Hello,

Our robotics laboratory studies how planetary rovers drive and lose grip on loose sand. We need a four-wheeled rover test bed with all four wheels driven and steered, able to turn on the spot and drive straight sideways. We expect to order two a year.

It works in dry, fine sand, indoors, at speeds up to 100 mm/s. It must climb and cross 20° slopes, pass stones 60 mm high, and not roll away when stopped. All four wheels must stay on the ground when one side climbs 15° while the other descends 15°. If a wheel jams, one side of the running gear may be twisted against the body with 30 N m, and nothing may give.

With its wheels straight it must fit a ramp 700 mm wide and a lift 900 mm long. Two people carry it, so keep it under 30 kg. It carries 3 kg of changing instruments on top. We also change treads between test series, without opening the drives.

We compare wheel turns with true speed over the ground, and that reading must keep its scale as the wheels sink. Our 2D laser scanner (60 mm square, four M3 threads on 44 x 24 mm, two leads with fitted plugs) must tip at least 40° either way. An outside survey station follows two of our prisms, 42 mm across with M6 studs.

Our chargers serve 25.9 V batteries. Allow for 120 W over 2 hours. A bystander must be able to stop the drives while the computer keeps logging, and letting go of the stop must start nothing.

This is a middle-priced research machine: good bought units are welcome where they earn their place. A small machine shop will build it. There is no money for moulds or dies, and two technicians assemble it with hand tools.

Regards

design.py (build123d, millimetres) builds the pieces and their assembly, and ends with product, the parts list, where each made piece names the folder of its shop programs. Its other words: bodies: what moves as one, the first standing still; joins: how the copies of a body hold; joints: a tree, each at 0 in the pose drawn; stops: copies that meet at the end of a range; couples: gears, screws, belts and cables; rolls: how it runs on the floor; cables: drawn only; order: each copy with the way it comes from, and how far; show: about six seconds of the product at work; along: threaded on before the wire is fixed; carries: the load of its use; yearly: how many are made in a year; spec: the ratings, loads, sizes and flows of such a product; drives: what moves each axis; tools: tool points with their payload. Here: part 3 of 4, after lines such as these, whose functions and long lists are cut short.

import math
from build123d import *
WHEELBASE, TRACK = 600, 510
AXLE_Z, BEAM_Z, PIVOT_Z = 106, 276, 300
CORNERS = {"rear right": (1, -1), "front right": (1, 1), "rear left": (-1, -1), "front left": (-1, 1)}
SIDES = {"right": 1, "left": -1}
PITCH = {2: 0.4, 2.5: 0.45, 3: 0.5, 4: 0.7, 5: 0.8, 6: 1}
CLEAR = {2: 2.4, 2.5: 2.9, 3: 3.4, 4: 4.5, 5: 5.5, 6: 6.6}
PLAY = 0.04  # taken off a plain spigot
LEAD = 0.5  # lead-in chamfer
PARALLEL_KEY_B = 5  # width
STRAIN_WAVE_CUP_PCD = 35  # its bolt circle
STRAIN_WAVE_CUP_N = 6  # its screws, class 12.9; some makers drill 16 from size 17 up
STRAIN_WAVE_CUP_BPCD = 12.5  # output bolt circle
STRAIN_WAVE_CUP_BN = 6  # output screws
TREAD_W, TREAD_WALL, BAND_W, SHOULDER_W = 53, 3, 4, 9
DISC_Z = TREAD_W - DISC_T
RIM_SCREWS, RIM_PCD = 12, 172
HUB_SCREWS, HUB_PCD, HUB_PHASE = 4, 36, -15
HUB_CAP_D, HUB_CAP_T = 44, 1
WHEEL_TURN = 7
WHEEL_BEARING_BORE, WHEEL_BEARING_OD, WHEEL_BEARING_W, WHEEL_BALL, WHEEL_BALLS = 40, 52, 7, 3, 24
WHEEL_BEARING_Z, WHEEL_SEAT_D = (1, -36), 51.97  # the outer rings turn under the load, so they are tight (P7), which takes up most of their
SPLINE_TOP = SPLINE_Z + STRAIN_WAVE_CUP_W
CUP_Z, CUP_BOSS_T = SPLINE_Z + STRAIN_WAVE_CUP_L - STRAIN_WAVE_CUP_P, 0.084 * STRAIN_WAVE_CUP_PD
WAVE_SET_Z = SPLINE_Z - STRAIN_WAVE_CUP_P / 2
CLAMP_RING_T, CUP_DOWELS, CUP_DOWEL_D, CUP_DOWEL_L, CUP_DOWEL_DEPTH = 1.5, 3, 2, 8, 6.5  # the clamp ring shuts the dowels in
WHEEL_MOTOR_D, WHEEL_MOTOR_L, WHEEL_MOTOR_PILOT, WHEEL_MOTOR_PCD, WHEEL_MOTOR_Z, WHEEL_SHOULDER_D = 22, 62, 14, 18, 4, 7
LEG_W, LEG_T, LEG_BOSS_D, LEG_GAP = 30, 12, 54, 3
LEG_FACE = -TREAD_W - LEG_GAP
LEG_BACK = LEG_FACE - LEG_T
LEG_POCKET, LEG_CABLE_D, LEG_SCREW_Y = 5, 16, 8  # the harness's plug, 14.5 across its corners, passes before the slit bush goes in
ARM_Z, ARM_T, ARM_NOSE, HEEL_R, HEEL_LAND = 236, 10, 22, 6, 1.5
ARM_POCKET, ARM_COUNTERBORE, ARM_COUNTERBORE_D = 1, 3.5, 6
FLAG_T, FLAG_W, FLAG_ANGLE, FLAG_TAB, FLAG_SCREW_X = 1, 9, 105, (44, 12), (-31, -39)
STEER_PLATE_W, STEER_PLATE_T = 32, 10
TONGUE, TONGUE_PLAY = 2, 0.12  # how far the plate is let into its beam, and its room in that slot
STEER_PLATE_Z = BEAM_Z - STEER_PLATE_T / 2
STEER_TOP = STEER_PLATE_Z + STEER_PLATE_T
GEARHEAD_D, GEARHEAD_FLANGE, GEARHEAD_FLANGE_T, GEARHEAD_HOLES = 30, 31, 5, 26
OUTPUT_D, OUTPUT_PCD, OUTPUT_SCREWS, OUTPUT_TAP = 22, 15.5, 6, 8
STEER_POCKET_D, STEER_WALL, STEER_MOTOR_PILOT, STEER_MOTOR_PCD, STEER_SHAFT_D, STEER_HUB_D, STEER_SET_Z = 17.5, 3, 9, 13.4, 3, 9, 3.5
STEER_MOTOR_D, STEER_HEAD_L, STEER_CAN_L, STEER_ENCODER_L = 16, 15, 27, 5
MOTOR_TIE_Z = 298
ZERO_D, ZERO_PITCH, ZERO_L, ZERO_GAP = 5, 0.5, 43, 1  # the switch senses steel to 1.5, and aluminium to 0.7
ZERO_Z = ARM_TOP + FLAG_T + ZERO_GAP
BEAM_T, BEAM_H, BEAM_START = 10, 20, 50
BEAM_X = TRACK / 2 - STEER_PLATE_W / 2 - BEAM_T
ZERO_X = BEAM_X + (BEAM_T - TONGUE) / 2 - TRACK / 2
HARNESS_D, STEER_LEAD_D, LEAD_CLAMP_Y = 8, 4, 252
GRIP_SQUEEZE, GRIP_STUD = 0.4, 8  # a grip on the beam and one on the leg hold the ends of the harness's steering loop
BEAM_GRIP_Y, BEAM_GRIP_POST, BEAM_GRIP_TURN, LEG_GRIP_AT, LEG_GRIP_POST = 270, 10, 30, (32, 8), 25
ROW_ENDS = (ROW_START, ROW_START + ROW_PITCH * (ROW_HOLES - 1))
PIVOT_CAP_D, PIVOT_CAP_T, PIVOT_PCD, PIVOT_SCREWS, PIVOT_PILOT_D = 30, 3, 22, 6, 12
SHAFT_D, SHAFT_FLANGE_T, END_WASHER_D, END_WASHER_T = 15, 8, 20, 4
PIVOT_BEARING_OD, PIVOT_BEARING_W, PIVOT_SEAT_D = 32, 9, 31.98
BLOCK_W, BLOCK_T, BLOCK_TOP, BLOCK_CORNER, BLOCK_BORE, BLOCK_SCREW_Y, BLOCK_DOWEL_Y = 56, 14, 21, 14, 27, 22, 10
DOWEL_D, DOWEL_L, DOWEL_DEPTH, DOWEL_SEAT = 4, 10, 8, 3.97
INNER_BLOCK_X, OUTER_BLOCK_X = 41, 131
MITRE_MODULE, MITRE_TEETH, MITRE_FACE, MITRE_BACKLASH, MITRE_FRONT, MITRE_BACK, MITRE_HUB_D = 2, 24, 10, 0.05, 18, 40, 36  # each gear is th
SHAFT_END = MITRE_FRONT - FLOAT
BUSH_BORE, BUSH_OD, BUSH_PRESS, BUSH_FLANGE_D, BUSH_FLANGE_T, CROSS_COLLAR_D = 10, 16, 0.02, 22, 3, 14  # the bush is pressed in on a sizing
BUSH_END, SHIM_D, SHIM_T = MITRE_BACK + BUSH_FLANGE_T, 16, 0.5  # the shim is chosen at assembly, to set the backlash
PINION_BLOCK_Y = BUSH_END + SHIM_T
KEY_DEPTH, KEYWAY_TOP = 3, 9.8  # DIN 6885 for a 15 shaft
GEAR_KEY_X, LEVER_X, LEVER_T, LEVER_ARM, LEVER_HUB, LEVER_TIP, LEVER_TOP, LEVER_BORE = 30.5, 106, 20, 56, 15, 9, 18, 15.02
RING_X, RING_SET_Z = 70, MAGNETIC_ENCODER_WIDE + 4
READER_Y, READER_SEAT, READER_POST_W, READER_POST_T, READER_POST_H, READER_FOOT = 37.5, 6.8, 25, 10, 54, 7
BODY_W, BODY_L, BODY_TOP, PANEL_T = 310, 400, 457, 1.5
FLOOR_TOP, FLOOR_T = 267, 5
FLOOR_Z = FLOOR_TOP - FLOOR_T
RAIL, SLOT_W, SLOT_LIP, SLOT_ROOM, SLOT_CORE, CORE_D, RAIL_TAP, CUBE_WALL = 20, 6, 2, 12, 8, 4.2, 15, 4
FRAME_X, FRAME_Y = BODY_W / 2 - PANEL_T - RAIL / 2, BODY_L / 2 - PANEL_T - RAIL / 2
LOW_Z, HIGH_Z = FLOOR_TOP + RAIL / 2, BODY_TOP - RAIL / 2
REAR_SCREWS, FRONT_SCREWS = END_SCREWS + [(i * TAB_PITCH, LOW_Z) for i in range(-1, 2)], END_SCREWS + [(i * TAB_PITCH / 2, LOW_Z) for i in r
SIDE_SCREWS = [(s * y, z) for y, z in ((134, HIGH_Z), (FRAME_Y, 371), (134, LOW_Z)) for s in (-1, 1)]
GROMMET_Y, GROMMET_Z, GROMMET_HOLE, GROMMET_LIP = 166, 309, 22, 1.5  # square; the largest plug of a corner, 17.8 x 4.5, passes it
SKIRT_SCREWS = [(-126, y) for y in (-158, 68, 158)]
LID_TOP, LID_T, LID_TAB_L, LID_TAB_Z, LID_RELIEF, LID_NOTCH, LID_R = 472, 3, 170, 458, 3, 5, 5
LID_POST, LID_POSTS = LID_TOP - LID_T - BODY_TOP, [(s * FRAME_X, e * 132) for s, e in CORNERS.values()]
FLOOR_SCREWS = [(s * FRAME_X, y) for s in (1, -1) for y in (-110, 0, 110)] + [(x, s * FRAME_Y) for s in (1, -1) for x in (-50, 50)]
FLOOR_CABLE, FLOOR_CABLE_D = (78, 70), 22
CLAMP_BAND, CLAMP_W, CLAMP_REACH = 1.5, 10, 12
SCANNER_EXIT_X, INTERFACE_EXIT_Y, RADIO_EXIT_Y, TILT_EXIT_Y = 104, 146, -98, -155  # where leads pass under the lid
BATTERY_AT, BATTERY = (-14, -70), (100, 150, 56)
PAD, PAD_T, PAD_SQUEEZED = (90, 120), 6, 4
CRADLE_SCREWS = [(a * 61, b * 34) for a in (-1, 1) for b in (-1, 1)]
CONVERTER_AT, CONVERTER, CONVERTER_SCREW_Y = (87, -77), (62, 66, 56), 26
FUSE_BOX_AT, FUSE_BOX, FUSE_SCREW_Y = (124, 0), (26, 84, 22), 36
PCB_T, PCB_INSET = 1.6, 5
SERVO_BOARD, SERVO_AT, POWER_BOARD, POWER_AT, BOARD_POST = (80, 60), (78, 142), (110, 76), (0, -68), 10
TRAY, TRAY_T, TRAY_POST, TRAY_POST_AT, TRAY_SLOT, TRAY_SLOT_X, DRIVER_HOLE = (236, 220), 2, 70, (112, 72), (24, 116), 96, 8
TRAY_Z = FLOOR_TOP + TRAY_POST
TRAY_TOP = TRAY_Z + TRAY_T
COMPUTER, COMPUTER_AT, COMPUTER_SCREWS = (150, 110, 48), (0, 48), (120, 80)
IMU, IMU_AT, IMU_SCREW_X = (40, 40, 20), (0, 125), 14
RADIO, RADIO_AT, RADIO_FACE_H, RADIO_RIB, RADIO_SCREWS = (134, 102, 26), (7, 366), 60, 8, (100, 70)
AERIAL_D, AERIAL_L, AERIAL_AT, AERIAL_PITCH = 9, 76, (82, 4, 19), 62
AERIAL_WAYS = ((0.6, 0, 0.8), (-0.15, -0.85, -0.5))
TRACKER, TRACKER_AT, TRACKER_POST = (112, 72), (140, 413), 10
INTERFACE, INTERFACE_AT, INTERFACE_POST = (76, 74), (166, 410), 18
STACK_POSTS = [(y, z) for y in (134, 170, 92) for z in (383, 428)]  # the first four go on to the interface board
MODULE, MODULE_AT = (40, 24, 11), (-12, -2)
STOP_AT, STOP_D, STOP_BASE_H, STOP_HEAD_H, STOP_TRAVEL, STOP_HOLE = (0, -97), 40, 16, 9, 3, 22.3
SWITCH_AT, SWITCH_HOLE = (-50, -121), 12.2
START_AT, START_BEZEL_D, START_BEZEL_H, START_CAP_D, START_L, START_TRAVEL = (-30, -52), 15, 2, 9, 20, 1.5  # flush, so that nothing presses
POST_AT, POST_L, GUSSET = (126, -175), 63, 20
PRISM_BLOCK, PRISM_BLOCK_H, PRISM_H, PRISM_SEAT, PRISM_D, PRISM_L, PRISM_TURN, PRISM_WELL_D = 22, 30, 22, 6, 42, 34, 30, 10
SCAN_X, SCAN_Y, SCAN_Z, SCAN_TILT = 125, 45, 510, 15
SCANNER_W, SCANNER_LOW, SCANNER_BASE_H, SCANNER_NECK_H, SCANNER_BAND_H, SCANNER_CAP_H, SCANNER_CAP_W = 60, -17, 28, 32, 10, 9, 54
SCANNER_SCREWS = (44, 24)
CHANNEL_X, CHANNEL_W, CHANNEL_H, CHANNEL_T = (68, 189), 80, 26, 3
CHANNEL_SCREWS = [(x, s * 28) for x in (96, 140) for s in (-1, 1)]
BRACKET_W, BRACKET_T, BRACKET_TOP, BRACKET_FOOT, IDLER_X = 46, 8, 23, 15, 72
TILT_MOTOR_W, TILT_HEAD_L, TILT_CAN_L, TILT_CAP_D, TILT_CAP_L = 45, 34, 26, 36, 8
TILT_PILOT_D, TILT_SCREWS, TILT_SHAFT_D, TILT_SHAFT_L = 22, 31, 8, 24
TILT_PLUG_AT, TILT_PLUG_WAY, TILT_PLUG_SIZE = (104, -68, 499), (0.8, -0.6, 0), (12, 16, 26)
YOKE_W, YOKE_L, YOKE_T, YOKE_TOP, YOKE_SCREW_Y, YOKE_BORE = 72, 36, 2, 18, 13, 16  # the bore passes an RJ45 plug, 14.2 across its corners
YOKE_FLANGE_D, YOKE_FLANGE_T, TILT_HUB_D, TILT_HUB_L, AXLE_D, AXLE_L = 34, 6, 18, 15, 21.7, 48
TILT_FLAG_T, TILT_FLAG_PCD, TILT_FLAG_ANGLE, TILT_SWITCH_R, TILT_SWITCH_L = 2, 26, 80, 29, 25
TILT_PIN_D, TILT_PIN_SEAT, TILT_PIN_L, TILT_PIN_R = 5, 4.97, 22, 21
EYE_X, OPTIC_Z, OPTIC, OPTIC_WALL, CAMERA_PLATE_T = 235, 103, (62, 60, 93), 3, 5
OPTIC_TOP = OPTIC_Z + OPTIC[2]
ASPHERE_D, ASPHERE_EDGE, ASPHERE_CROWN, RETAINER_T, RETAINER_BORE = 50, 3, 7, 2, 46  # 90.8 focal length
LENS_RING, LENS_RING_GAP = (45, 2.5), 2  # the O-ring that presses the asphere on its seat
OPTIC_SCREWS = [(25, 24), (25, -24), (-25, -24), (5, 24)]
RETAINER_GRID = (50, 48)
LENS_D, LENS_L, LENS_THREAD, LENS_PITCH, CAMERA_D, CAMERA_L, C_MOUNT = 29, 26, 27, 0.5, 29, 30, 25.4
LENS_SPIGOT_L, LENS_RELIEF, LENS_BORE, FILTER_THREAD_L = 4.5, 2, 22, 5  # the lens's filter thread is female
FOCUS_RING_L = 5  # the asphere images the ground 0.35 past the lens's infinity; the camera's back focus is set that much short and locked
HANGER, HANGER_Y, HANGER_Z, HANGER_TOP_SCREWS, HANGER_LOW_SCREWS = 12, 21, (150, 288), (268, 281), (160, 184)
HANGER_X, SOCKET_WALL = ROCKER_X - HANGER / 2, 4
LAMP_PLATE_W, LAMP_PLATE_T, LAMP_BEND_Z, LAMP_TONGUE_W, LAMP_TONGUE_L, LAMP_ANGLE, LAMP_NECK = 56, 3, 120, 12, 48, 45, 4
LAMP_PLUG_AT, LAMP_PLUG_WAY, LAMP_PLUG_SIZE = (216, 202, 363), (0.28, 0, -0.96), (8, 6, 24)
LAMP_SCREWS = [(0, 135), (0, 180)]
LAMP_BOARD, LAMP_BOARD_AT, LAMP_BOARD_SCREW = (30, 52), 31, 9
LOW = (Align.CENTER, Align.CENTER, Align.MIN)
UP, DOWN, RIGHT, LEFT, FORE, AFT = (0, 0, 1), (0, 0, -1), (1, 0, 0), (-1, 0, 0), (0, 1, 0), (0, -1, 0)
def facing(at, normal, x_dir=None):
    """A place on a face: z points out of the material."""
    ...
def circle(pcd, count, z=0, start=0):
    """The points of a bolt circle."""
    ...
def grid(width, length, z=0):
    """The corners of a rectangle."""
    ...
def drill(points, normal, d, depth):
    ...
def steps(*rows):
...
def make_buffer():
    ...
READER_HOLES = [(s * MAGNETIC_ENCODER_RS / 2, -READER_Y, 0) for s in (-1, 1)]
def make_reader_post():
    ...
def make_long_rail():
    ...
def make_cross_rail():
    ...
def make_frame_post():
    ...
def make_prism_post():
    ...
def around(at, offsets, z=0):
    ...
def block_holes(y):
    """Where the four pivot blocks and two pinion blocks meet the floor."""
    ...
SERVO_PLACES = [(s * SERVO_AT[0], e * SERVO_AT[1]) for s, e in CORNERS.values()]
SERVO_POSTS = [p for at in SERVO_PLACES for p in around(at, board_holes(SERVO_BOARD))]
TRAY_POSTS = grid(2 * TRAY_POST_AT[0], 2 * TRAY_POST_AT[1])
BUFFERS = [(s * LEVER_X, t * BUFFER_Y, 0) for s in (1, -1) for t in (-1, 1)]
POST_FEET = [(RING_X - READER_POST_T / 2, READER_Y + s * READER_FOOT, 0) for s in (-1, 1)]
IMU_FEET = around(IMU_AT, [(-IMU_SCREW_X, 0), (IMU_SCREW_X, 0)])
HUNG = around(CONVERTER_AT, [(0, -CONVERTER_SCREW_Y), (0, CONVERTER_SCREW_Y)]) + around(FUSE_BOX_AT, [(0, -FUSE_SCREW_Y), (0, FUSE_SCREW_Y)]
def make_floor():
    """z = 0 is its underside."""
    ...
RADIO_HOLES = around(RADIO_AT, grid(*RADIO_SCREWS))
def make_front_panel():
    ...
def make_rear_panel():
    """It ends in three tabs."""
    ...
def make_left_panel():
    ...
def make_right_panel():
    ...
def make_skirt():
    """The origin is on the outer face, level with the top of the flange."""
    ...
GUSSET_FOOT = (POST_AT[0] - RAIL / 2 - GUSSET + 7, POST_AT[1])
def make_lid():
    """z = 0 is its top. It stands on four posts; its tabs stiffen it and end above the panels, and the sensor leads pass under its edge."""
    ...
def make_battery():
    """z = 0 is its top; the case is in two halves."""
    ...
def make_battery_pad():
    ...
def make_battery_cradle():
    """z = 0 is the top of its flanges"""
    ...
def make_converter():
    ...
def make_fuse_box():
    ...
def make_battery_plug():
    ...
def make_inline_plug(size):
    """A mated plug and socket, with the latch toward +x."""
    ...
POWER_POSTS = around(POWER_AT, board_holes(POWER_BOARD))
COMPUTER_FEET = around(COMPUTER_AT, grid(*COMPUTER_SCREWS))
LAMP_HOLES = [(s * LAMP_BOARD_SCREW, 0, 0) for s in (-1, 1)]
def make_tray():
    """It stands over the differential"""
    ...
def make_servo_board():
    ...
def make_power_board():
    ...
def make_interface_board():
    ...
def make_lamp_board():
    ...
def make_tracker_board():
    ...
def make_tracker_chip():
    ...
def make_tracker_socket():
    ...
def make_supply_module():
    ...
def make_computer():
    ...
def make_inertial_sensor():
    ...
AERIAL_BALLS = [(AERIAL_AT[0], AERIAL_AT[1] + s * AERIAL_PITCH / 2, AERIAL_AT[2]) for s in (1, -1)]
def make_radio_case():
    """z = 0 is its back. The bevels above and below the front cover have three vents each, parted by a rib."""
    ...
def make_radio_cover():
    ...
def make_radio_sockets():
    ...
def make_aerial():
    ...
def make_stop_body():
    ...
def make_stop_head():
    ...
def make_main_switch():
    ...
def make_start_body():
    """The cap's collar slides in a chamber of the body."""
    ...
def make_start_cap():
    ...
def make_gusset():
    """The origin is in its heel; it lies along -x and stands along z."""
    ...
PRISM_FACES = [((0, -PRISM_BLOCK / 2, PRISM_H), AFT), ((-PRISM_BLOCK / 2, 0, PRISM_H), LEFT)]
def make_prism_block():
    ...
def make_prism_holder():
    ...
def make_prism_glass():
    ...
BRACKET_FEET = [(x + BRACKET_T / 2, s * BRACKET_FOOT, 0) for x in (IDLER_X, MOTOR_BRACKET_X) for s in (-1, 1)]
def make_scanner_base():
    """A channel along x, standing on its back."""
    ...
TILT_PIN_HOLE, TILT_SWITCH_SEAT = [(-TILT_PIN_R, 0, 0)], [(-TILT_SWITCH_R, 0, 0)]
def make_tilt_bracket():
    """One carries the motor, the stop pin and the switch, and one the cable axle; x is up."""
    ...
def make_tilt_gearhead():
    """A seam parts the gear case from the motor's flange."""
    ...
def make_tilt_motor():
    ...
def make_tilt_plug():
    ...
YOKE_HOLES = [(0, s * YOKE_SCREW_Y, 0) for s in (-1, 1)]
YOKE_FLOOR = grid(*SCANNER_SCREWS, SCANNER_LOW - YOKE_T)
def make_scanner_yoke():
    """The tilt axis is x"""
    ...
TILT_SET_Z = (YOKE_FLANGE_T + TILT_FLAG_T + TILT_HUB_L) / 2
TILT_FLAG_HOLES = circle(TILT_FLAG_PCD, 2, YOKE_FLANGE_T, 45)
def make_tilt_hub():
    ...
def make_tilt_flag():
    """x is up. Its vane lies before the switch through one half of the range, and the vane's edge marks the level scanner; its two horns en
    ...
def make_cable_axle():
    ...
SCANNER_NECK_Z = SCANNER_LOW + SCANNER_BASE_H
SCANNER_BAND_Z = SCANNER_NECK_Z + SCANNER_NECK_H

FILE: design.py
def make_scanner_body():
    with BuildPart() as body:
        rounded_slab(SCANNER_W, SCANNER_W, 8, SCANNER_LOW, SCANNER_BASE_H)
        chamfer(body.edges().group_by(Axis.Z)[-1], 4)
        with Locations((0, 0, SCANNER_NECK_Z)):
            Cone(23, 21, SCANNER_NECK_H, align=LOW)
            with Locations((0, 20)):
                Box(26, 8, SCANNER_NECK_H, align=LOW)
        drill(grid(*SCANNER_SCREWS, SCANNER_LOW), DOWN, 3, 6)
    return body.part


def make_scanner_band():
    with BuildPart() as band:
        rounded_slab(SCANNER_CAP_W, SCANNER_CAP_W, 15, SCANNER_BAND_Z, SCANNER_BAND_H)
        chamfer(band.edges().group_by(Axis.Z)[0], 1.5)
    return band.part


def make_scanner_cap():
    with BuildPart() as cap:
        rounded_slab(SCANNER_CAP_W, SCANNER_CAP_W, 15, SCANNER_BAND_Z + SCANNER_BAND_H, SCANNER_CAP_H)
        fillet(cap.edges().group_by(Axis.Z)[-1], 4)
    return cap.part


# ---- Ground camera: the origin is on the optical axis, at ground level
HANGER_AT = (HANGER_X - EYE_X, HANGER_Y)
RETAINER_SCREWS = grid(*RETAINER_GRID)
LAMP_FIXINGS = [((s * OPTIC[0] / 2, y, z), (s, 0, 0)) for s in (1, -1) for y, z in LAMP_SCREWS]


def make_optical_housing():
    width, length, height = OPTIC
    seat = OPTIC_Z + LENS_RING_GAP + ASPHERE_EDGE
    with BuildPart() as housing:
        rounded_slab(width, length, 2, OPTIC_Z, height)
        with BuildSketch(Plane.XY.offset(OPTIC_TOP)):
            Rectangle(width - 2 * OPTIC_WALL, length - 2 * OPTIC_WALL)
            with Locations(*OPTIC_SCREWS):
                Circle(4.5, mode=Mode.SUBTRACT)
            with GridLocations(width - 2 * OPTIC_WALL, 0, 2, 1):
                Rectangle(8, 9, mode=Mode.SUBTRACT)
        extrude(amount=12 - height, mode=Mode.SUBTRACT)
        corner = (-width / 2 + OPTIC_WALL, length / 2 - OPTIC_WALL)
        for wall, mode in ((SOCKET_WALL, Mode.ADD), (0, Mode.SUBTRACT)):  # a closed socket for the hanger
            with Locations((*corner, OPTIC_TOP)):
                Box(HANGER + 0.3 + wall, HANGER + 0.3 + wall, OPTIC_TOP - HANGER_Z[0] + wall, align=(Align.MIN, Align.MAX, Align.MAX), mode=mode)
        drill([(0, 0, OPTIC_Z)], DOWN, ASPHERE_D + 0.4, seat - OPTIC_Z)
        drill([(0, 0, seat)], DOWN, RETAINER_BORE + 1, 12)
        drill(around((0, 0), OPTIC_SCREWS, OPTIC_TOP), UP, 2.3, 10)
        drill(around((0, 0), RETAINER_SCREWS, OPTIC_Z), DOWN, 2.3, 9)
        for at, way in LAMP_FIXINGS:
            drill([at], way, 2.3, 9)
        drill([(HANGER_AT[0], length / 2, z) for z in HANGER_LOW_SCREWS], FORE, CLEAR[4], OPTIC_WALL)
    return housing.part


LENS_UNDERCUT = [(LENS_THREAD / 2 - 0.4, 0), (LENS_THREAD / 2 - 0.4, LENS_RELIEF - 0.8), (LENS_THREAD / 2, LENS_RELIEF)]
LENS_SPIGOT = LENS_UNDERCUT + steps((LENS_THREAD, LENS_RELIEF, LENS_SPIGOT_L, 0, 0.3))[1:]


def make_camera_plate():
    """It closes the housing up to the hanger's socket; the lens screws on to its spigot by its M27 x 0.5 filter thread."""
    with BuildPart() as plate:
        with BuildSketch() as outline:
            Rectangle(OPTIC[0], OPTIC[1])
            with Locations((HANGER_AT[0] + HANGER / 2 + 2, HANGER_AT[1] - HANGER / 2 - 2)):
                Rectangle(OPTIC[0], OPTIC[1], align=(Align.MAX, Align.MIN), mode=Mode.SUBTRACT)
            fillet(outline.vertices(), 3.5)
        extrude(amount=-CAMERA_PLATE_T)
        revolve(half_section(LENS_SPIGOT), Axis.Z)
        Hole(LENS_BORE / 2)
        drill(around((0, 0), OPTIC_SCREWS), UP, CLEAR[3], CAMERA_PLATE_T)
    return plate.part


def make_lens_retainer():
    with BuildPart() as retainer:
        rounded_slab(OPTIC[0], OPTIC[1], 2, 0, -RETAINER_T)
        Hole(RETAINER_BORE / 2)
        drill(RETAINER_SCREWS, UP, CLEAR[3], RETAINER_T)
    return retainer.part


def make_asphere():
    with BuildPart() as lens:
        with BuildSketch(Plane.XZ):
            with BuildLine():
                Polyline((RETAINER_BORE / 2, ASPHERE_EDGE), (ASPHERE_D / 2, ASPHERE_EDGE), (ASPHERE_D / 2, 0), (0, 0), (0, ASPHERE_EDGE + ASPHERE_CROWN))
                TangentArc((0, ASPHERE_EDGE + ASPHERE_CROWN), (RETAINER_BORE / 2, ASPHERE_EDGE), tangent=(1, 0))
            make_face()
        revolve(axis=Axis.Z)
    return lens.part


def make_camera_lens():
    """Its two lock screws point rearward and to the left."""
    with BuildPart() as lens:
        revolve(half_section(steps((LENS_D, 0, 12, 0, LEAD), (LENS_D - 2, 12, 14), (LENS_D, 14, LENS_L, LEAD, LEAD), (C_MOUNT, LENS_L, LENS_L + 4))), Axis.Z)
        drill([(0, 0, 0)], DOWN, LENS_THREAD, FILTER_THREAD_L)
        with Locations(*[facing((0, 0, z), (-0.8, -0.6, 0)) for z in (8, 20)]):
            Cylinder(1.6, LENS_D / 2 + 6, align=LOW)
    return lens.part


def make_camera():
    with BuildPart() as camera:
        revolve(half_section(steps((CAMERA_D, 0, FOCUS_RING_L, LEAD, LEAD), (CAMERA_D, FOCUS_RING_L, CAMERA_L, LEAD, 1))), Axis.Z)
        drill([(0, 0, 0)], DOWN, C_MOUNT, 6)  # C-mount, 1 inch x 32
    return camera.part


HANGER_HOLES, HANGER_TAPS = [(HANGER / 2, 0, z) for z in HANGER_TOP_SCREWS], [(0, HANGER / 2, z) for z in HANGER_LOW_SCREWS]


def make_hanger():
    with BuildPart() as hanger:
        with Locations((0, 0, HANGER_Z[0])):
            Box(HANGER, HANGER, HANGER_Z[1] - HANGER_Z[0], align=LOW)
        drill(HANGER_HOLES, RIGHT, CLEAR[4], HANGER)
        drill(HANGER_TAPS, FORE, 4, HANGER)
    return hanger.part


LAMP_SLOPE = Vector(math.sin(math.radians(LAMP_ANGLE)), 0, -math.cos(math.radians(LAMP_ANGLE)))
LAMP_KNEE = Vector(LAMP_PLATE_T / 2, 0, LAMP_BEND_Z)
LAMP_BACK = Vector(-LAMP_SLOPE.Z, 0, LAMP_SLOPE.X)
LAMP_SEAT = facing(LAMP_KNEE + LAMP_SLOPE * LAMP_BOARD_AT - LAMP_BACK * LAMP_PLATE_T / 2, -LAMP_BACK, LAMP_SLOPE)


def make_lamp_bracket():
    """x = 0 lies on the housing; a tongue slants outward and carries the lamp."""
    t, tip = LAMP_PLATE_T, LAMP_KNEE + LAMP_SLOPE * LAMP_TONGUE_L
    with BuildPart() as bracket:
        extrude(folded_section(Plane.XZ, [(t / 2, OPTIC_TOP), (t / 2, LAMP_BEND_Z), (tip.X, tip.Z)], t), amount=LAMP_TONGUE_W / 2, both=True)
        with Locations((0, 0, OPTIC_TOP)):
            Box(t, LAMP_PLATE_W, OPTIC_TOP - LAMP_BEND_Z - LAMP_NECK, align=(Align.MIN, Align.CENTER, Align.MAX))
        drill([(t, y, z) for y, z in LAMP_SCREWS], RIGHT, CLEAR[3], t)
        drill([(LAMP_SEAT * Pos(p)).position for p in LAMP_HOLES], -LAMP_BACK, CLEAR[3], t)
    return bracket.part


# ---- Where things stand
def on(frames, points, normal=UP):
    """The places at these points in each of the frames."""
    return [frame * facing(p, normal) for frame in frames for p in points]


def along(frames, *heights):
    return [frame * Pos(0, 0, z) for frame in frames for z in heights]


OVER = Rot(180, 0, 0)
AXLES = [facing((s * TRACK / 2, e * WHEELBASE / 2, AXLE_Z), (s, 0, 0), UP) for s, e in CORNERS.values()]
WHEELS = [axle * Rot(0, 0, WHEEL_TURN) for axle in AXLES]
KINGPINS = [facing((s * TRACK / 2, e * WHEELBASE / 2, 0), UP, (s, 0, 0)) for s, e in CORNERS.values()]
ARMS, PLATES = along(KINGPINS, ARM_Z), along(KINGPINS, STEER_PLATE_Z)
BEAMS = [facing((s * (BEAM_X + BEAM_T), 0, BEAM_Z), (s, 0, 0), (0, 0, -s * e)) for s, e in CORNERS.values()]
LEAD_SEATS = [facing((s * (BEAM_X + BEAM_T), e * LEAD_CLAMP_Y, BEAM_Z), (s, 0, 0), (0, -e, 2)) for s, e in CORNERS.values()]
BEAM_POSTS = [facing((s * (BEAM_X + BEAM_T / 2), e * BEAM_GRIP_Y, BEAM_Z + BEAM_H / 2), UP, (0, -e, 0)) * Rot(0, 0, -s * e * BEAM_GRIP_TURN) for s, e in CORNERS.values()]
LEG_POSTS = [leg * facing(LEG_GRIP_SEAT[0], DOWN, FORE) for leg in along(AXLES, LEG_FACE)]
GRIP_SEATS = along(BEAM_POSTS, BEAM_GRIP_POST) + along(LEG_POSTS, LEG_GRIP_POST)
LEAD_CLAMPS, GRIPS = [[seat * Pos(-CLAMP_REACH, 0, 0) for seat in seats] for seats in (LEAD_SEATS, GRIP_SEATS)]
WALL_CLAMPS = [facing((s * FRAME_X, e * (FRAME_Y - RAIL / 2), GROMMET_Z), (0, -e, 0), UP) for s, e in CORNERS.values()]  # behind each grommet, to keep a pull off the plugs
PIVOTS = [facing((0, 0, PIVOT_Z), (s, 0, 0), UP) for s in SIDES.values()]
PINIONS = [facing((0, 0, PIVOT_Z), (0, e, 0), UP) for e in (1, -1)]
BLOCKS = [p for pivot in PIVOTS for p in (pivot * Pos(0, 0, INNER_BLOCK_X) * OVER, pivot * Pos(0, 0, OUTER_BLOCK_X))]
PINION_BLOCKS = [p * OVER for p in along(PINIONS, PINION_BLOCK_Y)]
RING = along(PIVOTS[:1], RING_X)

UNDER, DECK, SHELF, ROOF = [[Pos(0, 0, z)] for z in (FLOOR_Z, FLOOR_TOP, TRAY_Z, LID_TOP)]
CUBE_SIGNS = [(a, b, c) for c in (-1, 1) for a in (1, -1) for b in (-1, 1)]
CUBES = [facing((a * FRAME_X, b * FRAME_Y, HIGH_Z if c > 0 else LOW_Z), (0, 0, c), (a, 0, 0) if a * c == b else (0, b, 0)) for a, b, c in CUBE_SIGNS]
CUBE_SCREWS = [cube * facing(Vector(way) * (CUBE_WALL - RAIL / 2), way) for cube in CUBES for way in (RIGHT, FORE, UP)]
LONG_RAILS = [facing((s * FRAME_X, 0, z), FORE, RIGHT) for z in (LOW_Z, HIGH_Z) for s in (1, -1)]
CROSS_RAILS = [facing((0, e * FRAME_Y, z), RIGHT, FORE) for z in (LOW_Z, HIGH_Z) for e in (-1, 1)]
FRAME_POSTS = [Pos(s * FRAME_X, e * FRAME_Y, (LOW_Z + HIGH_Z) / 2) for s, e in CORNERS.values()]
WALLS = [facing(Vector(way) * (reach + RAIL / 2), way, Vector(UP).cross(Vector(way))) for way, reach in ((RIGHT, FRAME_X), (LEFT, FRAME_X), (AFT, FRAME_Y), (FORE, FRAME_Y))]
WALL_SCREWS = [SIDE_SCREWS, SIDE_SCREWS, REAR_SCREWS, FRONT_SCREWS]
PANEL_NUTS = [wall * Pos(u, z) * Rot(0, 0, 90 if z not in (LOW_Z, HIGH_Z) else 180 if u > 0 else 0) for wall, holes in zip(WALLS, WALL_SCREWS) for u, z in holes]
LID_NUTS, SPARE_NUT = [facing((x, y, BODY_TOP), UP, (0, -y, 0)) for x, y in LID_POSTS], WALLS[2] * Pos(0, HIGH_Z)
FLOOR_NUTS = [facing((x, y, FLOOR_TOP), DOWN, FORE if abs(x) == FRAME_X else RIGHT) for x, y in FLOOR_SCREWS]
CLAMPS = [facing((FRAME_X, y, BODY_TOP), UP, way) for y, way in ((INTERFACE_EXIT_Y, FORE), (RADIO_EXIT_Y, FORE), (TILT_EXIT_Y, AFT))] + [Pos(SCANNER_EXIT_X, FRAME_Y, BODY_TOP)]
CLAMP_NUTS = [clamp * Pos(CLAMP_REACH, 0, 0) for clamp in CLAMPS + WALL_CLAMPS]
FRAME_NUTS = PANEL_NUTS + LID_NUTS + FLOOR_NUTS + CLAMP_NUTS + [SPARE_NUT]
SERVOS = [Pos(*at, FLOOR_TOP + BOARD_POST) * Rot(0, 0, 0 if at[0] > 0 else 180) for at in SERVO_PLACES]
RADIO_BACK = WALLS[2] * Pos(*RADIO_AT, PANEL_T)
TRACKER_Z = PANEL_T + TRACKER_POST
INTERFACE_Z = TRACKER_Z + PCB_T + INTERFACE_POST
MAST = Pos(*POST_AT, LID_TOP)
MAST_HEAD = MAST * Pos(0, 0, POST_L) * Rot(0, 0, PRISM_TURN)
MAST_FOOT = MAST * Pos(-RAIL / 2, 0, 0)
SCAN_BASE = Pos(0, SCAN_Y, LID_TOP)
SCANNER = Pos(SCAN_X, SCAN_Y, SCAN_Z) * Rot(SCAN_TILT, 0, 0)
TILT_MOTOR, IDLER = [facing((x, SCAN_Y, SCAN_Z), RIGHT, UP) for x in (CHANNEL_X[1], IDLER_X + BRACKET_T)]
CHEEKS = [SCANNER * facing((s * (YOKE_W / 2 + YOKE_T), 0, 0), (s, 0, 0), UP) for s in (1, -1)]
TILT_SWITCH = facing((SCAN_X + YOKE_W / 2 + YOKE_T + YOKE_FLANGE_T + TILT_FLAG_T + ZERO_GAP, SCAN_Y, SCAN_Z - TILT_SWITCH_R), RIGHT, UP)
EYE = Pos(EYE_X, 0, 0)
LENS_Z = OPTIC_TOP + CAMERA_PLATE_T
LAMPS = [EYE * Rot(0, 0, a) * Pos(OPTIC[0] / 2, 0, 0) for a in (0, 180)]
LAMP_PLUG, TILT_PLUG = facing(LAMP_PLUG_AT, LAMP_PLUG_WAY, FORE), facing(TILT_PLUG_AT, TILT_PLUG_WAY, UP)
LAMP_SEATS = [lamp * LAMP_SEAT for lamp in LAMPS]

# Screws in the wheels, legs, rockers and differential go in with medium threadlocker, other screws in tapped metal with a weak one.
SCREWS = {"Rim screw": "ISO7380 M3x10", "Hub screw": "ISO7380 M4x10", "Drum screw": "ISO10642 M3x16", "Seal holder screw": "ISO7380 M3x20", "Flexspline screw": "ISO4762 M2x10",
          "Spline screw": "ISO4762 M2.5x10", "Motor screw": "ISO4762 M2x6", "Wave set screw": "ISO4026 M2x3", "Steering set screw": "ISO4026 M2x3", "Housing screw": "ISO7380 M3x20",
          "Leg screw": "ISO10642 M5x25", "Arm screw": "ISO4762 M3x12", "Gearhead screw": "ISO4762 M3x14", "Steering plate screw": "ISO4762 M5x16", "Beam screw": "ISO7380 M4x20",
          "Pivot screw": "ISO4762 M4x20", "Shaft end screw": "ISO7380 M6x16", "Lever set screw": "ISO4026 M4x8", "Ring set screw": "ISO4026 M4x6", "Reader screw": "ISO4762 M3x16",
          "Block screw": "ISO10642 M4x12", "Floor screw": "ISO10642 M4x10", "Sensor screw": "ISO10642 M4x10", "Cube screw": "ISO10642 M5x16", "Panel screw": "ISO7380 M4x6", "Lid screw": "ISO7380 M4x10",
          "Belly screw": "ISO7380 M4x6", "Box screw": "ISO7380 M4x10", "Tray screw": "ISO7380 M4x8", "Board screw": "ISO7380 M3x6", "Stack screw": "ISO7380 M3x6", "Radio screw": "ISO7380 M3x6",
          "Post screw": "ISO7380 M5x12", "Prism block screw": "ISO4762 M5x16", "Gusset screw": "ISO7380 M4x8", "Gusset bolt": "ISO7380 M4x14", "Base screw": "ISO7380 M3x6",
          "Bracket screw": "ISO10642 M3x10", "Tilt motor screw": "ISO4762 M3x12", "Yoke screw": "ISO7380 M3x8", "Scanner screw": "ISO7380 M3x6", "Tilt set screw": "ISO4026 M4x5",
          "Hanger screw": "ISO4762 M4x20", "Optics screw": "ISO7380 M4x12", "Lamp screw": "ISO7380 M3x10", "Clamp screw": "ISO7380 M4x8", "Harness screw": "ISO7380 M4x10",
          "Cross shaft set screw": "ISO4026 M4x8", "Buffer screw": "ISO10642 M6x12", "Flag screw": "ISO7380 M3x6", "Tilt flag screw": "ISO7380 M3x6"}


def reducers(frames):
    return [place * OVER for place in along(frames, SPLINE_TOP)]


def stack(z, posts=STACK_POSTS):
    return [WALLS[0] * Pos(*p, z) for p in posts]


def each(places, piece):
    return [place * piece for place in places]


def screws(name, places):
    return each(places, make_screw(SCREWS[name]))


if __name__ == "__main__":
    assembly = Compound(children=[
        UNDER[0] * make_floor(),  # Floor-1
        *each(LONG_RAILS, make_long_rail()),  # Long rail
        *each(CROSS_RAILS, make_cross_rail()),  # Cross rail
        *each(FRAME_POSTS, make_frame_post()),  # Frame post
        *each(CUBES, make_corner_cube()),  # Corner cube
        *screws("Cube screw", CUBE_SCREWS),  # Cube screw
        *each([*FRAME_NUTS, MAST_FOOT * facing((0, 0, GUSSET - 7), LEFT, UP)], make_slot_nut()),  # Slot nut
        *screws("Floor screw", along(FLOOR_NUTS, FLOOR_T)),  # Floor screw
        WALLS[0] * make_right_panel(),  # Right panel-1
        WALLS[1] * make_left_panel(),  # Left panel-1
        WALLS[2] * make_rear_panel(),  # Rear panel-1
        WALLS[3] * make_front_panel(),  # Front panel-1
        *screws("Panel screw", along(PANEL_NUTS, PANEL_T)),  # Panel screw
        *each(on(WALLS[:2], [(s * GROMMET_Y, GROMMET_Z, 0) for s in (-1, 1)]), make_grommet()),  # Grommet
        Pos(*FLOOR_CABLE, FLOOR_Z) * make_cable_bush(FLOOR_CABLE_D, FLOOR_T, FLOOR_CABLE_D - 4),  # Floor bush-1
        *each(CLAMPS[:2], make_cable_clamp(6)),  # Cable clamp
        *each(CLAMPS[2:], make_cable_clamp(8)),  # Large cable clamp
        *screws("Clamp screw", along(CLAMP_NUTS, 2 * CLAMP_BAND)),  # Clamp screw
        Pos(-BODY_W / 2, 0, FLOOR_Z) * make_skirt(),  # Skirt-1
        ROOF[0] * make_lid(),  # Lid-1
        *each(LID_NUTS, make_standoff(4, LID_POST, 5, 8)),  # Lid standoff
        *screws("Lid screw", along(LID_NUTS, LID_POST + LID_T)),  # Lid screw

        *each(BLOCKS, make_pivot_block()),  # Pivot block
        *each(along(BLOCKS, -PIVOT_BEARING_W), make_pivot_bearing_outer()),  # Pivot bearing outer
        *each(along(BLOCKS, -PIVOT_BEARING_W), make_ring(SHAFT_D, 20.4, PIVOT_BEARING_W)),  # Pivot bearing inner
        *each(PINION_BLOCKS, make_pinion_block()),  # Pinion block
        *each(on(along(UNDER, LEAD), block_holes(BLOCK_DOWEL_Y)), make_pin(DOWEL_D, DOWEL_L)),  # Dowel
        *screws("Block screw", on(UNDER, block_holes(BLOCK_SCREW_Y) + POST_FEET, DOWN)),  # Block screw
        *each(PIVOTS, make_pivot_shaft()),  # Pivot shaft
        *each([p * facing((SHAFT_D / 2 - KEY_DEPTH, 0, 0), RIGHT, UP) for p in along(PIVOTS, GEAR_KEY_X, LEVER_X)], make_parallel_key_key()),  # Key
        *each(along(PIVOTS, LEVER_X + LEVER_T / 2), make_stop_lever()),  # Stop lever
        *screws("Lever set screw", on(PIVOTS, [(SHAFT_D / 2 - KEY_DEPTH + PARALLEL_KEY_B + 8, 0, LEVER_X)], RIGHT)),  # Lever set screw
        *each(PIVOTS, make_side_gear()),  # Side gear
        *each(along(PIVOTS, SHAFT_END - END_WASHER_T), make_shaft_end_washer()),  # Shaft end washer
        *screws("Shaft end screw", on(PIVOTS, [(0, 0, SHAFT_END - END_WASHER_T)], DOWN)),  # Shaft end screw
        *each([p * Rot(0, 0, 180 / MITRE_TEETH) for p in PINIONS], make_pinion()),  # Pinion
        *each(PINIONS, make_pinion_bush()),  # Pinion bush
        *each(along(PINIONS, BUSH_END), make_ring(BUSH_BORE, SHIM_D, SHIM_T)),  # Pinion shim
        PINIONS[0] * make_cross_shaft(),  # Cross shaft-1
        *screws("Cross shaft set screw", on(PINION_BLOCKS, [((BUSH_BORE - PLAY) / 2 + 8, 0, -BLOCK_T / 2)], RIGHT)),  # Cross shaft set screw
        *each(on(DECK, BUFFERS), make_buffer()),  # Buffer
        *screws("Buffer screw", on(UNDER, BUFFERS, DOWN)),  # Buffer screw
        RING[0] * make_magnetic_encoder_ring(),  # Encoder ring-1
        *screws("Ring set screw", [RING[0] * facing(Vector(way) * (SHAFT_D / 2 + 6) + (0, 0, RING_SET_Z), way) for way in (RIGHT, FORE)]),  # Ring set screw
        RING[0] * Rot(0, 0, -90) * make_magnetic_encoder_reader(),  # Encoder reader-1
        RING[0] * make_reader_post(),  # Reader post-1
        *screws("Reader screw", on(along(RING, READER_SEAT), READER_HOLES)),  # Reader screw

        *each([facing((s * BEAM_X, 0, PIVOT_Z), (s, 0, 0), (0, s, 0)) for s in SIDES.values()], make_rocker_plate()),  # Rocker plate
        *each(along(PIVOTS, BEAM_X), make_pivot_cap()),  # Pivot cap
        *screws("Pivot screw", on(PIVOTS, circle(PIVOT_PCD, PIVOT_SCREWS, BEAM_X + PIVOT_CAP_T, 90))),  # Pivot screw
        *each(BEAMS, make_rocker_beam()),  # Rocker beam
        *screws("Beam screw", on(BEAMS, [(0, y, 0) for y in ROW_ENDS])),  # Beam screw
        *each([k * Pos(ZERO_X, 0, ZERO_Z) for k in KINGPINS], make_pin(ZERO_D, ZERO_L)),  # Zero switch
        *each([k * Pos(ZERO_X, 0, BEAM_Z + BEAM_H / 2) * Rot(0, 0, 30) for k in KINGPINS], make_nut(ZERO_D, 8, 2.5)),  # Zero switch nut
        *each(WALL_CLAMPS, make_cable_clamp(HARNESS_D + STEER_LEAD_D)),  # Harness clamp
        *each(LEAD_CLAMPS, make_cable_clamp(STEER_LEAD_D)),  # Lead clamp
        *each(BEAM_POSTS, make_standoff(4, BEAM_GRIP_POST, GRIP_STUD)),  # Beam standoff
        *each(LEG_POSTS, make_standoff(4, LEG_GRIP_POST, GRIP_STUD)),  # Leg standoff
        *each(GRIPS, make_cable_clamp(HARNESS_D - GRIP_SQUEEZE)),  # Harness grip
        *screws("Harness screw", along(LEAD_SEATS + GRIP_SEATS, 2 * CLAMP_BAND)),  # Harness screw

        *each(PLATES, make_steering_plate()),  # Steering plate
        *screws("Steering plate screw", on([p * Pos(TONGUE - BEAM_T, 0, 0) for p in PLATES], STEER_SIDE_SCREWS, LEFT)),  # Steering plate screw
        *each(along(KINGPINS, STEER_TOP), make_steering_motor_head()),  # Steering motor head
        *each(along(KINGPINS, STEER_TOP + STEER_HEAD_L), make_pin(STEER_MOTOR_D, STEER_CAN_L)),  # Steering motor
        *each(along(KINGPINS, STEER_TOP + STEER_HEAD_L + STEER_CAN_L), make_steering_motor_encoder()),  # Steering encoder
        *each([facing((s * TRACK / 2, e * WHEELBASE / 2, MOTOR_TIE_Z), UP, (0, -e, 0)) for s, e in CORNERS.values()], make_cable_tie()),  # Cable tie
        *each([p * Rot(0, 180, 0) for p in along(KINGPINS, STEER_TOP)], make_steering_motor_shaft()),  # Steering motor shaft
        *each([p * Rot(0, 180, 0) for p in PLATES], make_steering_wave_generator()),  # Steering wave generator
        *screws("Steering set screw", on(PLATES, [(-STEER_SHAFT_D / 2 - 2.5, 0, STEER_SET_Z)], LEFT)),  # Steering set screw
        *each(PLATES, make_steering_gearhead()),  # Steering gearhead
        *each(PLATES, make_steering_output()),  # Steering output
        *screws("Gearhead screw", on(PLATES, grid(GEARHEAD_HOLES, GEARHEAD_HOLES, STEER_PLATE_T))),  # Gearhead screw
        *each(ARMS, make_steering_arm()),  # Steering arm
        *screws("Arm screw", on(ARMS, circle(OUTPUT_PCD, OUTPUT_SCREWS, ARM_COUNTERBORE), DOWN)),  # Arm screw
        *each(ARMS, make_zero_flag()),  # Zero flag
        *screws("Flag screw", on(along(ARMS, FLAG_T), FLAG_HOLES)),  # Flag screw
        *each(along(AXLES, LEG_FACE), make_leg()),  # Leg
        *each(along(AXLES, LEG_BACK), make_cable_bush(LEG_CABLE_D, LEG_T - LEG_POCKET, HARNESS_D)),  # Leg bush
        *each(along(AXLES, LEG_FACE), make_felt_ring()),  # Felt ring
        *screws("Leg screw", on(ARMS, ARM_LEG_SCREWS)),  # Leg screw

        *each(AXLES, make_motor_housing()),  # Motor housing
        *screws("Housing screw", on(AXLES, housing_holes(LEG_BACK), DOWN)),  # Housing screw
        *each(AXLES, make_motor_carrier()),  # Motor carrier
        *each(along(AXLES, WHEEL_MOTOR_Z), make_wheel_motor()),  # Wheel motor
        *each(AXLES, make_wheel_motor_shaft()),  # Wheel motor shaft
        *screws("Motor screw", on(AXLES, MOTOR_HOLES) + on(PLATES, circle(STEER_MOTOR_PCD, 3, STEER_PLATE_T - STEER_WALL), DOWN)),  # Motor screw
        *each(reducers(AXLES), make_strain_wave_cup_wave_generator()),  # Wave generator
        *screws("Wave set screw", [axle * facing(Vector(way) * reach + (0, 0, WAVE_SET_Z), way) for axle in AXLES for way, reach in ((RIGHT, 5), (FORE, 5.5))]),  # Wave set screw
        *each([p * Rot(0, 0, 30) for p in reducers(AXLES)], make_strain_wave_cup_circular_spline()),  # Circular spline
        *screws("Spline screw", on(AXLES, circle(STRAIN_WAVE_CUP_PCD, STRAIN_WAVE_CUP_N, SPLINE_TOP, 30))),  # Spline screw
        *each(along(AXLES, *WHEEL_BEARING_Z), make_wheel_bearing_inner()),  # Wheel bearing inner
        *each(along(AXLES, *WHEEL_BEARING_Z), make_wheel_bearing_outer()),  # Wheel bearing outer
        *each(along(AXLES, WHEEL_BEARING_Z[1] + WHEEL_BEARING_W), make_bearing_spacer()),  # Bearing spacer
        *each(along(AXLES, WHEEL_BEARING_Z[1] + WHEEL_BEARING_W), make_outer_spacer()),  # Outer spacer
        *each(along(AXLES, LEG_FACE), make_seal_sleeve()),  # Seal sleeve
        *each(reducers(WHEELS), make_strain_wave_cup_flexspline()),  # Flexspline
        *each(along(WHEELS, CUP_Z - CUP_BOSS_T), make_clamp_ring()),  # Clamp ring
        *each(on(along(WHEELS, 0.1 - CUP_BOSS_T), CUP_DOWEL_HOLES), make_pin(CUP_DOWEL_D, CUP_DOWEL_L)),  # Flexspline dowel
        *screws("Flexspline screw", on(WHEELS, circle(STRAIN_WAVE_CUP_BPCD, STRAIN_WAVE_CUP_BN, CUP_Z - CUP_BOSS_T - CLAMP_RING_T), DOWN)),  # Flexspline screw
        *each(WHEELS, make_output_hub()),  # Output hub
        *each(WHEELS, make_hub_drum()),  # Hub drum
        *screws("Drum screw", on(WHEELS, flange_holes(DISC_Z))),  # Drum screw
        *each(WHEELS, make_seal_holder()),  # Seal holder
        *each(along(WHEELS, -DISC_Z), make_wheel_seal()),  # Wheel seal
        *screws("Seal holder screw", on(WHEELS, flange_holes(-TREAD_W), DOWN)),  # Seal holder screw
        *each(along(WHEELS, -DISC_Z), make_inner_disc()),  # Inner disc
        *each(on(WHEELS, circle(RIM_PCD, RIM_SCREWS)), make_tie_rod()),  # Tie rod
        *each([p for wheel in WHEELS for p in (wheel * OVER, wheel)], make_tread_half()),  # Tread half
        *each(along(WHEELS, TREAD_W), make_outer_disc()),  # Outer disc
        *screws("Rim screw", on([p for wheel in WHEELS for p in (wheel * OVER, wheel)], circle(RIM_PCD, RIM_SCREWS, TREAD_W))),  # Rim screw
        *each(along(WHEELS, TREAD_W + HUB_CAP_T), make_hub_cap()),  # Hub cap
        *screws("Hub screw", on(WHEELS, circle(HUB_PCD, HUB_SCREWS, TREAD_W + HUB_CAP_T, HUB_PHASE))),  # Hub screw

        Pos(*BATTERY_AT, FLOOR_Z) * make_battery_pad(),  # Battery pad-1
        Pos(*BATTERY_AT, FLOOR_Z - PAD_SQUEEZED) * make_battery(),  # Battery-1
        Pos(*BATTERY_AT, FLOOR_Z) * make_battery_cradle(),  # Battery cradle-1
        *screws("Belly screw", on(along(UNDER, -PANEL_T), around(BATTERY_AT, CRADLE_SCREWS) + around((0, 0), SKIRT_SCREWS), DOWN)),  # Belly screw
        Pos(*CONVERTER_AT, FLOOR_Z) * OVER * make_converter(),  # Converter-1
        Pos(*FUSE_BOX_AT, FLOOR_Z) * OVER * make_fuse_box(),  # Fuse box-1
        Pos(*FUSE_BOX_AT, FLOOR_Z - FUSE_BOX[2]) * Pos(0, -20, 0) * OVER * make_battery_plug(),  # Battery plug-1
        *screws("Box screw", on(DECK, HUNG)),  # Box screw
        Pos(*IMU_AT, FLOOR_TOP) * make_inertial_sensor(),  # Inertial sensor-1
        *screws("Sensor screw", on(UNDER, IMU_FEET, DOWN)),  # Sensor screw
        *each(on(DECK, SERVO_POSTS), make_standoff(3, BOARD_POST, FLOOR_T)),  # Servo standoff
        *each(SERVOS, make_servo_board()),  # Servo board
        *each(on(DECK, TRAY_POSTS), make_standoff(4, TRAY_POST, FLOOR_T)),  # Tray standoff
        SHELF[0] * make_tray(),  # Tray-1
        *screws("Tray screw", on(along(SHELF, TRAY_T), TRAY_POSTS) + on(SHELF, COMPUTER_FEET, DOWN)),  # Tray screw
        Pos(*COMPUTER_AT, TRAY_TOP) * make_computer(),  # Computer-1
        *each(on(along(SHELF, TRAY_T), POWER_POSTS) + stack(PANEL_T), make_standoff(3, BOARD_POST, 0)),  # Board spacer
        Pos(*POWER_AT, TRAY_TOP + BOARD_POST) * make_power_board(),  # Power board-1
        *screws("Board screw", on(along(DECK, BOARD_POST + PCB_T), SERVO_POSTS) + on(along(SHELF, TRAY_T + BOARD_POST + PCB_T), POWER_POSTS) + on(SHELF, POWER_POSTS, DOWN)),  # Board screw

        WALLS[0] * Pos(*TRACKER_AT, TRACKER_Z) * make_tracker_board(),  # Tracker board-1
        *each(stack(TRACKER_Z + PCB_T, [(116, 398), (116, 432)]), make_tracker_chip()),  # Tracker chip
        WALLS[0] * Pos(STACK_POSTS[4][0] - 2, 405.5, TRACKER_Z + PCB_T) * make_tracker_socket(),  # Tracker socket-1
        *each(stack(TRACKER_Z + PCB_T, STACK_POSTS[:4]), make_standoff(3, INTERFACE_POST, 6)),  # Stack standoff
        WALLS[0] * Pos(*INTERFACE_AT, INTERFACE_Z) * make_interface_board(),  # Interface board-1
        WALLS[0] * Pos(*INTERFACE_AT, INTERFACE_Z + PCB_T) * Pos(MODULE_AT) * make_supply_module(),  # Supply module-1
        *screws("Stack screw", [p * OVER for p in stack(0)] + stack(INTERFACE_Z + PCB_T, STACK_POSTS[:4]) + stack(TRACKER_Z + PCB_T, STACK_POSTS[4:])),  # Stack screw
        RADIO_BACK * make_radio_case(),  # Radio case-1
        RADIO_BACK * Pos(0, 0, RADIO[2]) * make_radio_cover(),  # Radio cover-1
        RADIO_BACK * facing((RADIO[0] / 2, AERIAL_AT[1], RADIO[2] / 2), RIGHT, UP) * make_radio_sockets(),  # Radio sockets-1
        *each([facing((RADIO_BACK * Pos(ball)).position, way) for ball, way in zip(AERIAL_BALLS, AERIAL_WAYS)], make_aerial()),  # Aerial
        *screws("Radio screw", on(WALLS[2:3], RADIO_HOLES, DOWN)),  # Radio screw

        Pos(*STOP_AT, LID_TOP) * make_stop_body(),  # Stop button body-1
        Pos(*STOP_AT, LID_TOP) * make_stop_head(),  # Stop button head-1
        Pos(*STOP_AT, LID_TOP - LID_T - 6) * make_ring(22, 29, 6),  # Stop button nut-1

        Pos(*SWITCH_AT, LID_TOP) * make_main_switch(),  # Main switch-1
        Pos(*SWITCH_AT, LID_TOP - LID_T - 2.5) * make_nut(12, 14, 2.5),  # Main switch nut-1
        Pos(*START_AT, LID_TOP) * make_start_body(),  # Start button body-1
        Pos(*START_AT, LID_TOP) * make_start_cap(),  # Start button cap-1
        Pos(*START_AT, LID_TOP - LID_T - 2.5) * make_nut(12, 14, 2.5),  # Start button nut-1
        MAST * Pos(0, 0, POST_L / 2) * make_prism_post(),  # Prism post-1
        *screws("Post screw", on([MAST], [(0, 0, -LID_T)], DOWN)),  # Post screw
        MAST_FOOT * make_gusset(),  # Gusset-1
        *screws("Gusset screw", on([MAST_FOOT], [(-3.5, 0, GUSSET - 7)], LEFT)),  # Gusset screw
        *screws("Gusset bolt", on(ROOF, [(*GUSSET_FOOT, 3.5)])),  # Gusset bolt
        Pos(*GUSSET_FOOT, LID_TOP - LID_T) * OVER * make_lock_nut(4, 7, 3.2, 5),  # Gusset nut-1
        MAST_HEAD * make_prism_block(),  # Prism block-1
        *screws("Prism block screw", along([MAST_HEAD], PRISM_SEAT)),  # Prism block screw
        *each([MAST_HEAD * facing(*face) for face in PRISM_FACES], make_prism_holder()),  # Prism holder
        *each([MAST_HEAD * facing(*face) for face in PRISM_FACES], make_prism_glass()),  # Prism glass
        SCAN_BASE * make_scanner_base(),  # Scanner base-1
        *screws("Base screw", on([SCAN_BASE], around((0, 0), CHANNEL_SCREWS, -LID_T), DOWN)),  # Base screw
        *each([TILT_MOTOR, IDLER], make_tilt_bracket()),  # Tilt bracket
        *screws("Bracket screw", on([SCAN_BASE], BRACKET_FEET, DOWN)),  # Bracket screw
        TILT_MOTOR * make_tilt_gearhead(),  # Tilt gearhead-1
        TILT_MOTOR * Pos(0, 0, TILT_HEAD_L) * make_tilt_motor(),  # Tilt motor-1
        TILT_MOTOR * Pos(0, 0, TILT_HEAD_L + TILT_CAN_L + TILT_CAP_L - 1) * make_pin(TILT_CAP_D - 2, 1),  # Tilt motor cover-1
        TILT_MOTOR * facing((6, TILT_MOTOR_W / 2, 10), FORE) * make_tilt_plug(),  # Tilt motor plug-1
        SCANNER * facing((CHANNEL_X[1] - SCAN_X, 0, 0), LEFT, UP) * motor_shaft(TILT_SHAFT_D, -14, TILT_SHAFT_L),  # Tilt shaft-1
        *screws("Tilt motor screw", on([TILT_MOTOR], grid(TILT_SCREWS, TILT_SCREWS, -BRACKET_T), DOWN)),  # Tilt motor screw
        TILT_PLUG * make_inline_plug(TILT_PLUG_SIZE),  # Tilt lead plug-1
        SCANNER * make_scanner_yoke(),  # Scanner yoke-1
        CHEEKS[0] * make_tilt_hub(),  # Tilt hub-1
        *screws("Tilt set screw", on(CHEEKS[:1], [(TILT_SHAFT_D / 2 + 4.5, 0, TILT_SET_Z)], RIGHT)),  # Tilt set screw
        CHEEKS[0] * make_tilt_flag(),  # Tilt flag-1
        *screws("Tilt flag screw", on(along(CHEEKS[:1], TILT_FLAG_T), TILT_FLAG_HOLES)),  # Tilt flag screw
        TILT_MOTOR * facing(TILT_PIN_HOLE[0], DOWN) * make_pin(TILT_PIN_D, TILT_PIN_L),  # Tilt stop pin-1
        TILT_SWITCH * make_pin(ZERO_D, TILT_SWITCH_L),  # Tilt switch-1
        TILT_MOTOR * Pos(TILT_SWITCH_SEAT[0]) * Rot(0, 0, 30) * make_nut(ZERO_D, 8, 2.5),  # Tilt switch nut-1
        CHEEKS[1] * make_cable_axle(),  # Cable axle-1
        *screws("Yoke screw", on(along(CHEEKS, -YOKE_T), YOKE_HOLES, DOWN)),  # Yoke screw
        SCANNER * make_scanner_body(),  # Scanner body-1
        SCANNER * make_scanner_band(),  # Scanner band-1
        SCANNER * make_scanner_cap(),  # Scanner cap-1
        *screws("Scanner screw", on([SCANNER], YOKE_FLOOR, DOWN)),  # Scanner screw

        Pos(HANGER_X, HANGER_Y, 0) * make_hanger(),  # Hanger-1
        *screws("Hanger screw", [facing((HANGER_X - HANGER / 2, HANGER_Y, z), LEFT) for z in HANGER_TOP_SCREWS]),  # Hanger screw
        EYE * make_optical_housing(),  # Optical housing-1
        *screws("Optics screw", [facing((HANGER_X, OPTIC[1] / 2, z), FORE) for z in HANGER_LOW_SCREWS]),  # Optics screw
        EYE * Pos(0, 0, OPTIC_Z + LENS_RING_GAP) * make_asphere(),  # Asphere-1
        EYE * Pos(0, 0, OPTIC_Z + LENS_RING_GAP / 2) * make_o_ring(*LENS_RING),  # Lens ring-1
        EYE * Pos(0, 0, OPTIC_Z) * make_lens_retainer(),  # Lens retainer-1
        EYE * Pos(0, 0, LENS_Z) * make_camera_plate(),  # Camera plate-1
        *each(on([EYE], around((0, 0), OPTIC_SCREWS, LENS_Z)), make_tapping_screw(13)),  # Camera plate screw
        EYE * Pos(0, 0, LENS_Z) * make_camera_lens(),  # Camera lens-1
        EYE * Pos(0, 0, LENS_Z + LENS_L) * make_camera(),  # Camera-1
        *each(LAMPS, make_lamp_bracket()),  # Lamp bracket
        *each(on([EYE], around((0, 0), RETAINER_SCREWS, OPTIC_Z - RETAINER_T), DOWN) + on(LAMPS, [(LAMP_PLATE_T, y, z) for y, z in LAMP_SCREWS], RIGHT), make_tapping_screw(9.5)),  # Housing tapping screw
        LAMP_PLUG * make_inline_plug(LAMP_PLUG_SIZE),  # Lamp plug-1
        *each(LAMP_SEATS, make_lamp_board()),  # Lamp board
        *screws("Lamp screw", on(along(LAMP_SEATS, -LAMP_PLATE_T), LAMP_HOLES, DOWN)),  # Lamp screw
        *each(on(along(LAMP_SEATS, PCB_T), LAMP_HOLES), make_lock_nut(3, 5.5, 2.4, 4)),  # Lamp nut
    ])


# ---- The product
def made(name, material, finish):
    return {name: {"folder": name.lower().replace(" ", "_"), "material": material, "finish": finish}}


def bought(name, sold_as, material, finish, grams, threads=(), **more):
    return {name: {"bought": sold_as, "material": material, "finish": finish, "grams": grams, **({"threads": list(threads)} if threads else {}), **more}}


def threads(points, way, d, length, male=False, pitch=None):
    return [{"male": male, "d": d, "pitch": pitch or PITCH[d], "from": list(p), "to": list(Vector(p) + Vector(way) * length)} for p in points]


def copies(piece, first=0, count=1):
    return [f"{piece}-{first + i + 1}" for i in range(count)]


def share(k, counts):
    """The copies that the k-th corner or side takes, from how many of each piece it has."""
    return [c for piece, count in counts.items() for c in copies(piece, k * count, count)]


def ones(*pieces):
    return dict.fromkeys(pieces, 1)


BAR, SHEET, PROFILE = "aluminium 6061-T6", "aluminium 5052-H32", "aluminium 6063-T6"
BLACK, DARK, GOLD, BRIGHT = "#1b1b1d anodised aluminium", "#48494b anodised aluminium", "#e0a018 anodised aluminium", "aluminium"
WHEEL_MOTOR = "brushed planetary gear motor 22 mm, 24 V 14 W, 5.3 to 1, with 512-line encoder"
STEER_MOTOR = "brushed planetary gear motor 16 mm, 24 V 5 W, 9 to 1, with 512-line encoder"
WHEEL_REDUCER = "strain wave reducer, cup component set 11, 100 to 1, 5 N m, with three 2 mm dowel holes in the boss"
STEER_REDUCER = "strain wave reducer, gearhead 8 with crossed roller bearing and seal, 100 to 1, 2.4 N m"
TILT_DRIVE = "geared servo motor 45 mm with built-in driver, encoder and home switch input, 24 V 20 W, 50 to 1, 1.5 N m"
THIN_BEARING = "thin section bearing 40 x 52 x 7, radial, sealed, C3, 3.4 kN"
RING_ENCODER = "magnetic encoder ring and reader 41, bore 15, absolute 18 bit"
LASER_SCANNER = "2D laser scanner, 270 degrees, 30 m, with Ethernet lead and supply lead, 12 V 8 W"
ACCESS_POINT = "wireless access point with two aerials, 12 V 5 W"
STOP_BUTTON = "low-profile latching mushroom stop switch for a 22 mm hole, 41 mm cap, two break contacts, 3 A"
MAIN_SWITCH = "toggle switch M12, on-off, 15 A 30 V"  # its lever is drawn as part of its body
START_BUTTON = "flush momentary push button M12 with spring return, one make contact, 2 A 36 V"
FUSE_UNIT = "fuse box with 15 A blade fuse and keyed battery plug"
TRACKER_UNIT = "programmable logic board with camera port and serial port, 5 V 3 W"
SURVEY_PRISM = "survey mini prism 32 mm in holder, M6 stud"
ORIGIN = [(0, 0, 0)]
HIGH_TENSILE = {**dict.fromkeys(("Flexspline screw", "Spline screw", "Arm screw", "Gearhead screw", "Steering plate screw"), "12.9"),
                **dict.fromkeys(("Housing screw", "Leg screw", "Beam screw"), "10.9")}  # their classes

PIECES = {}
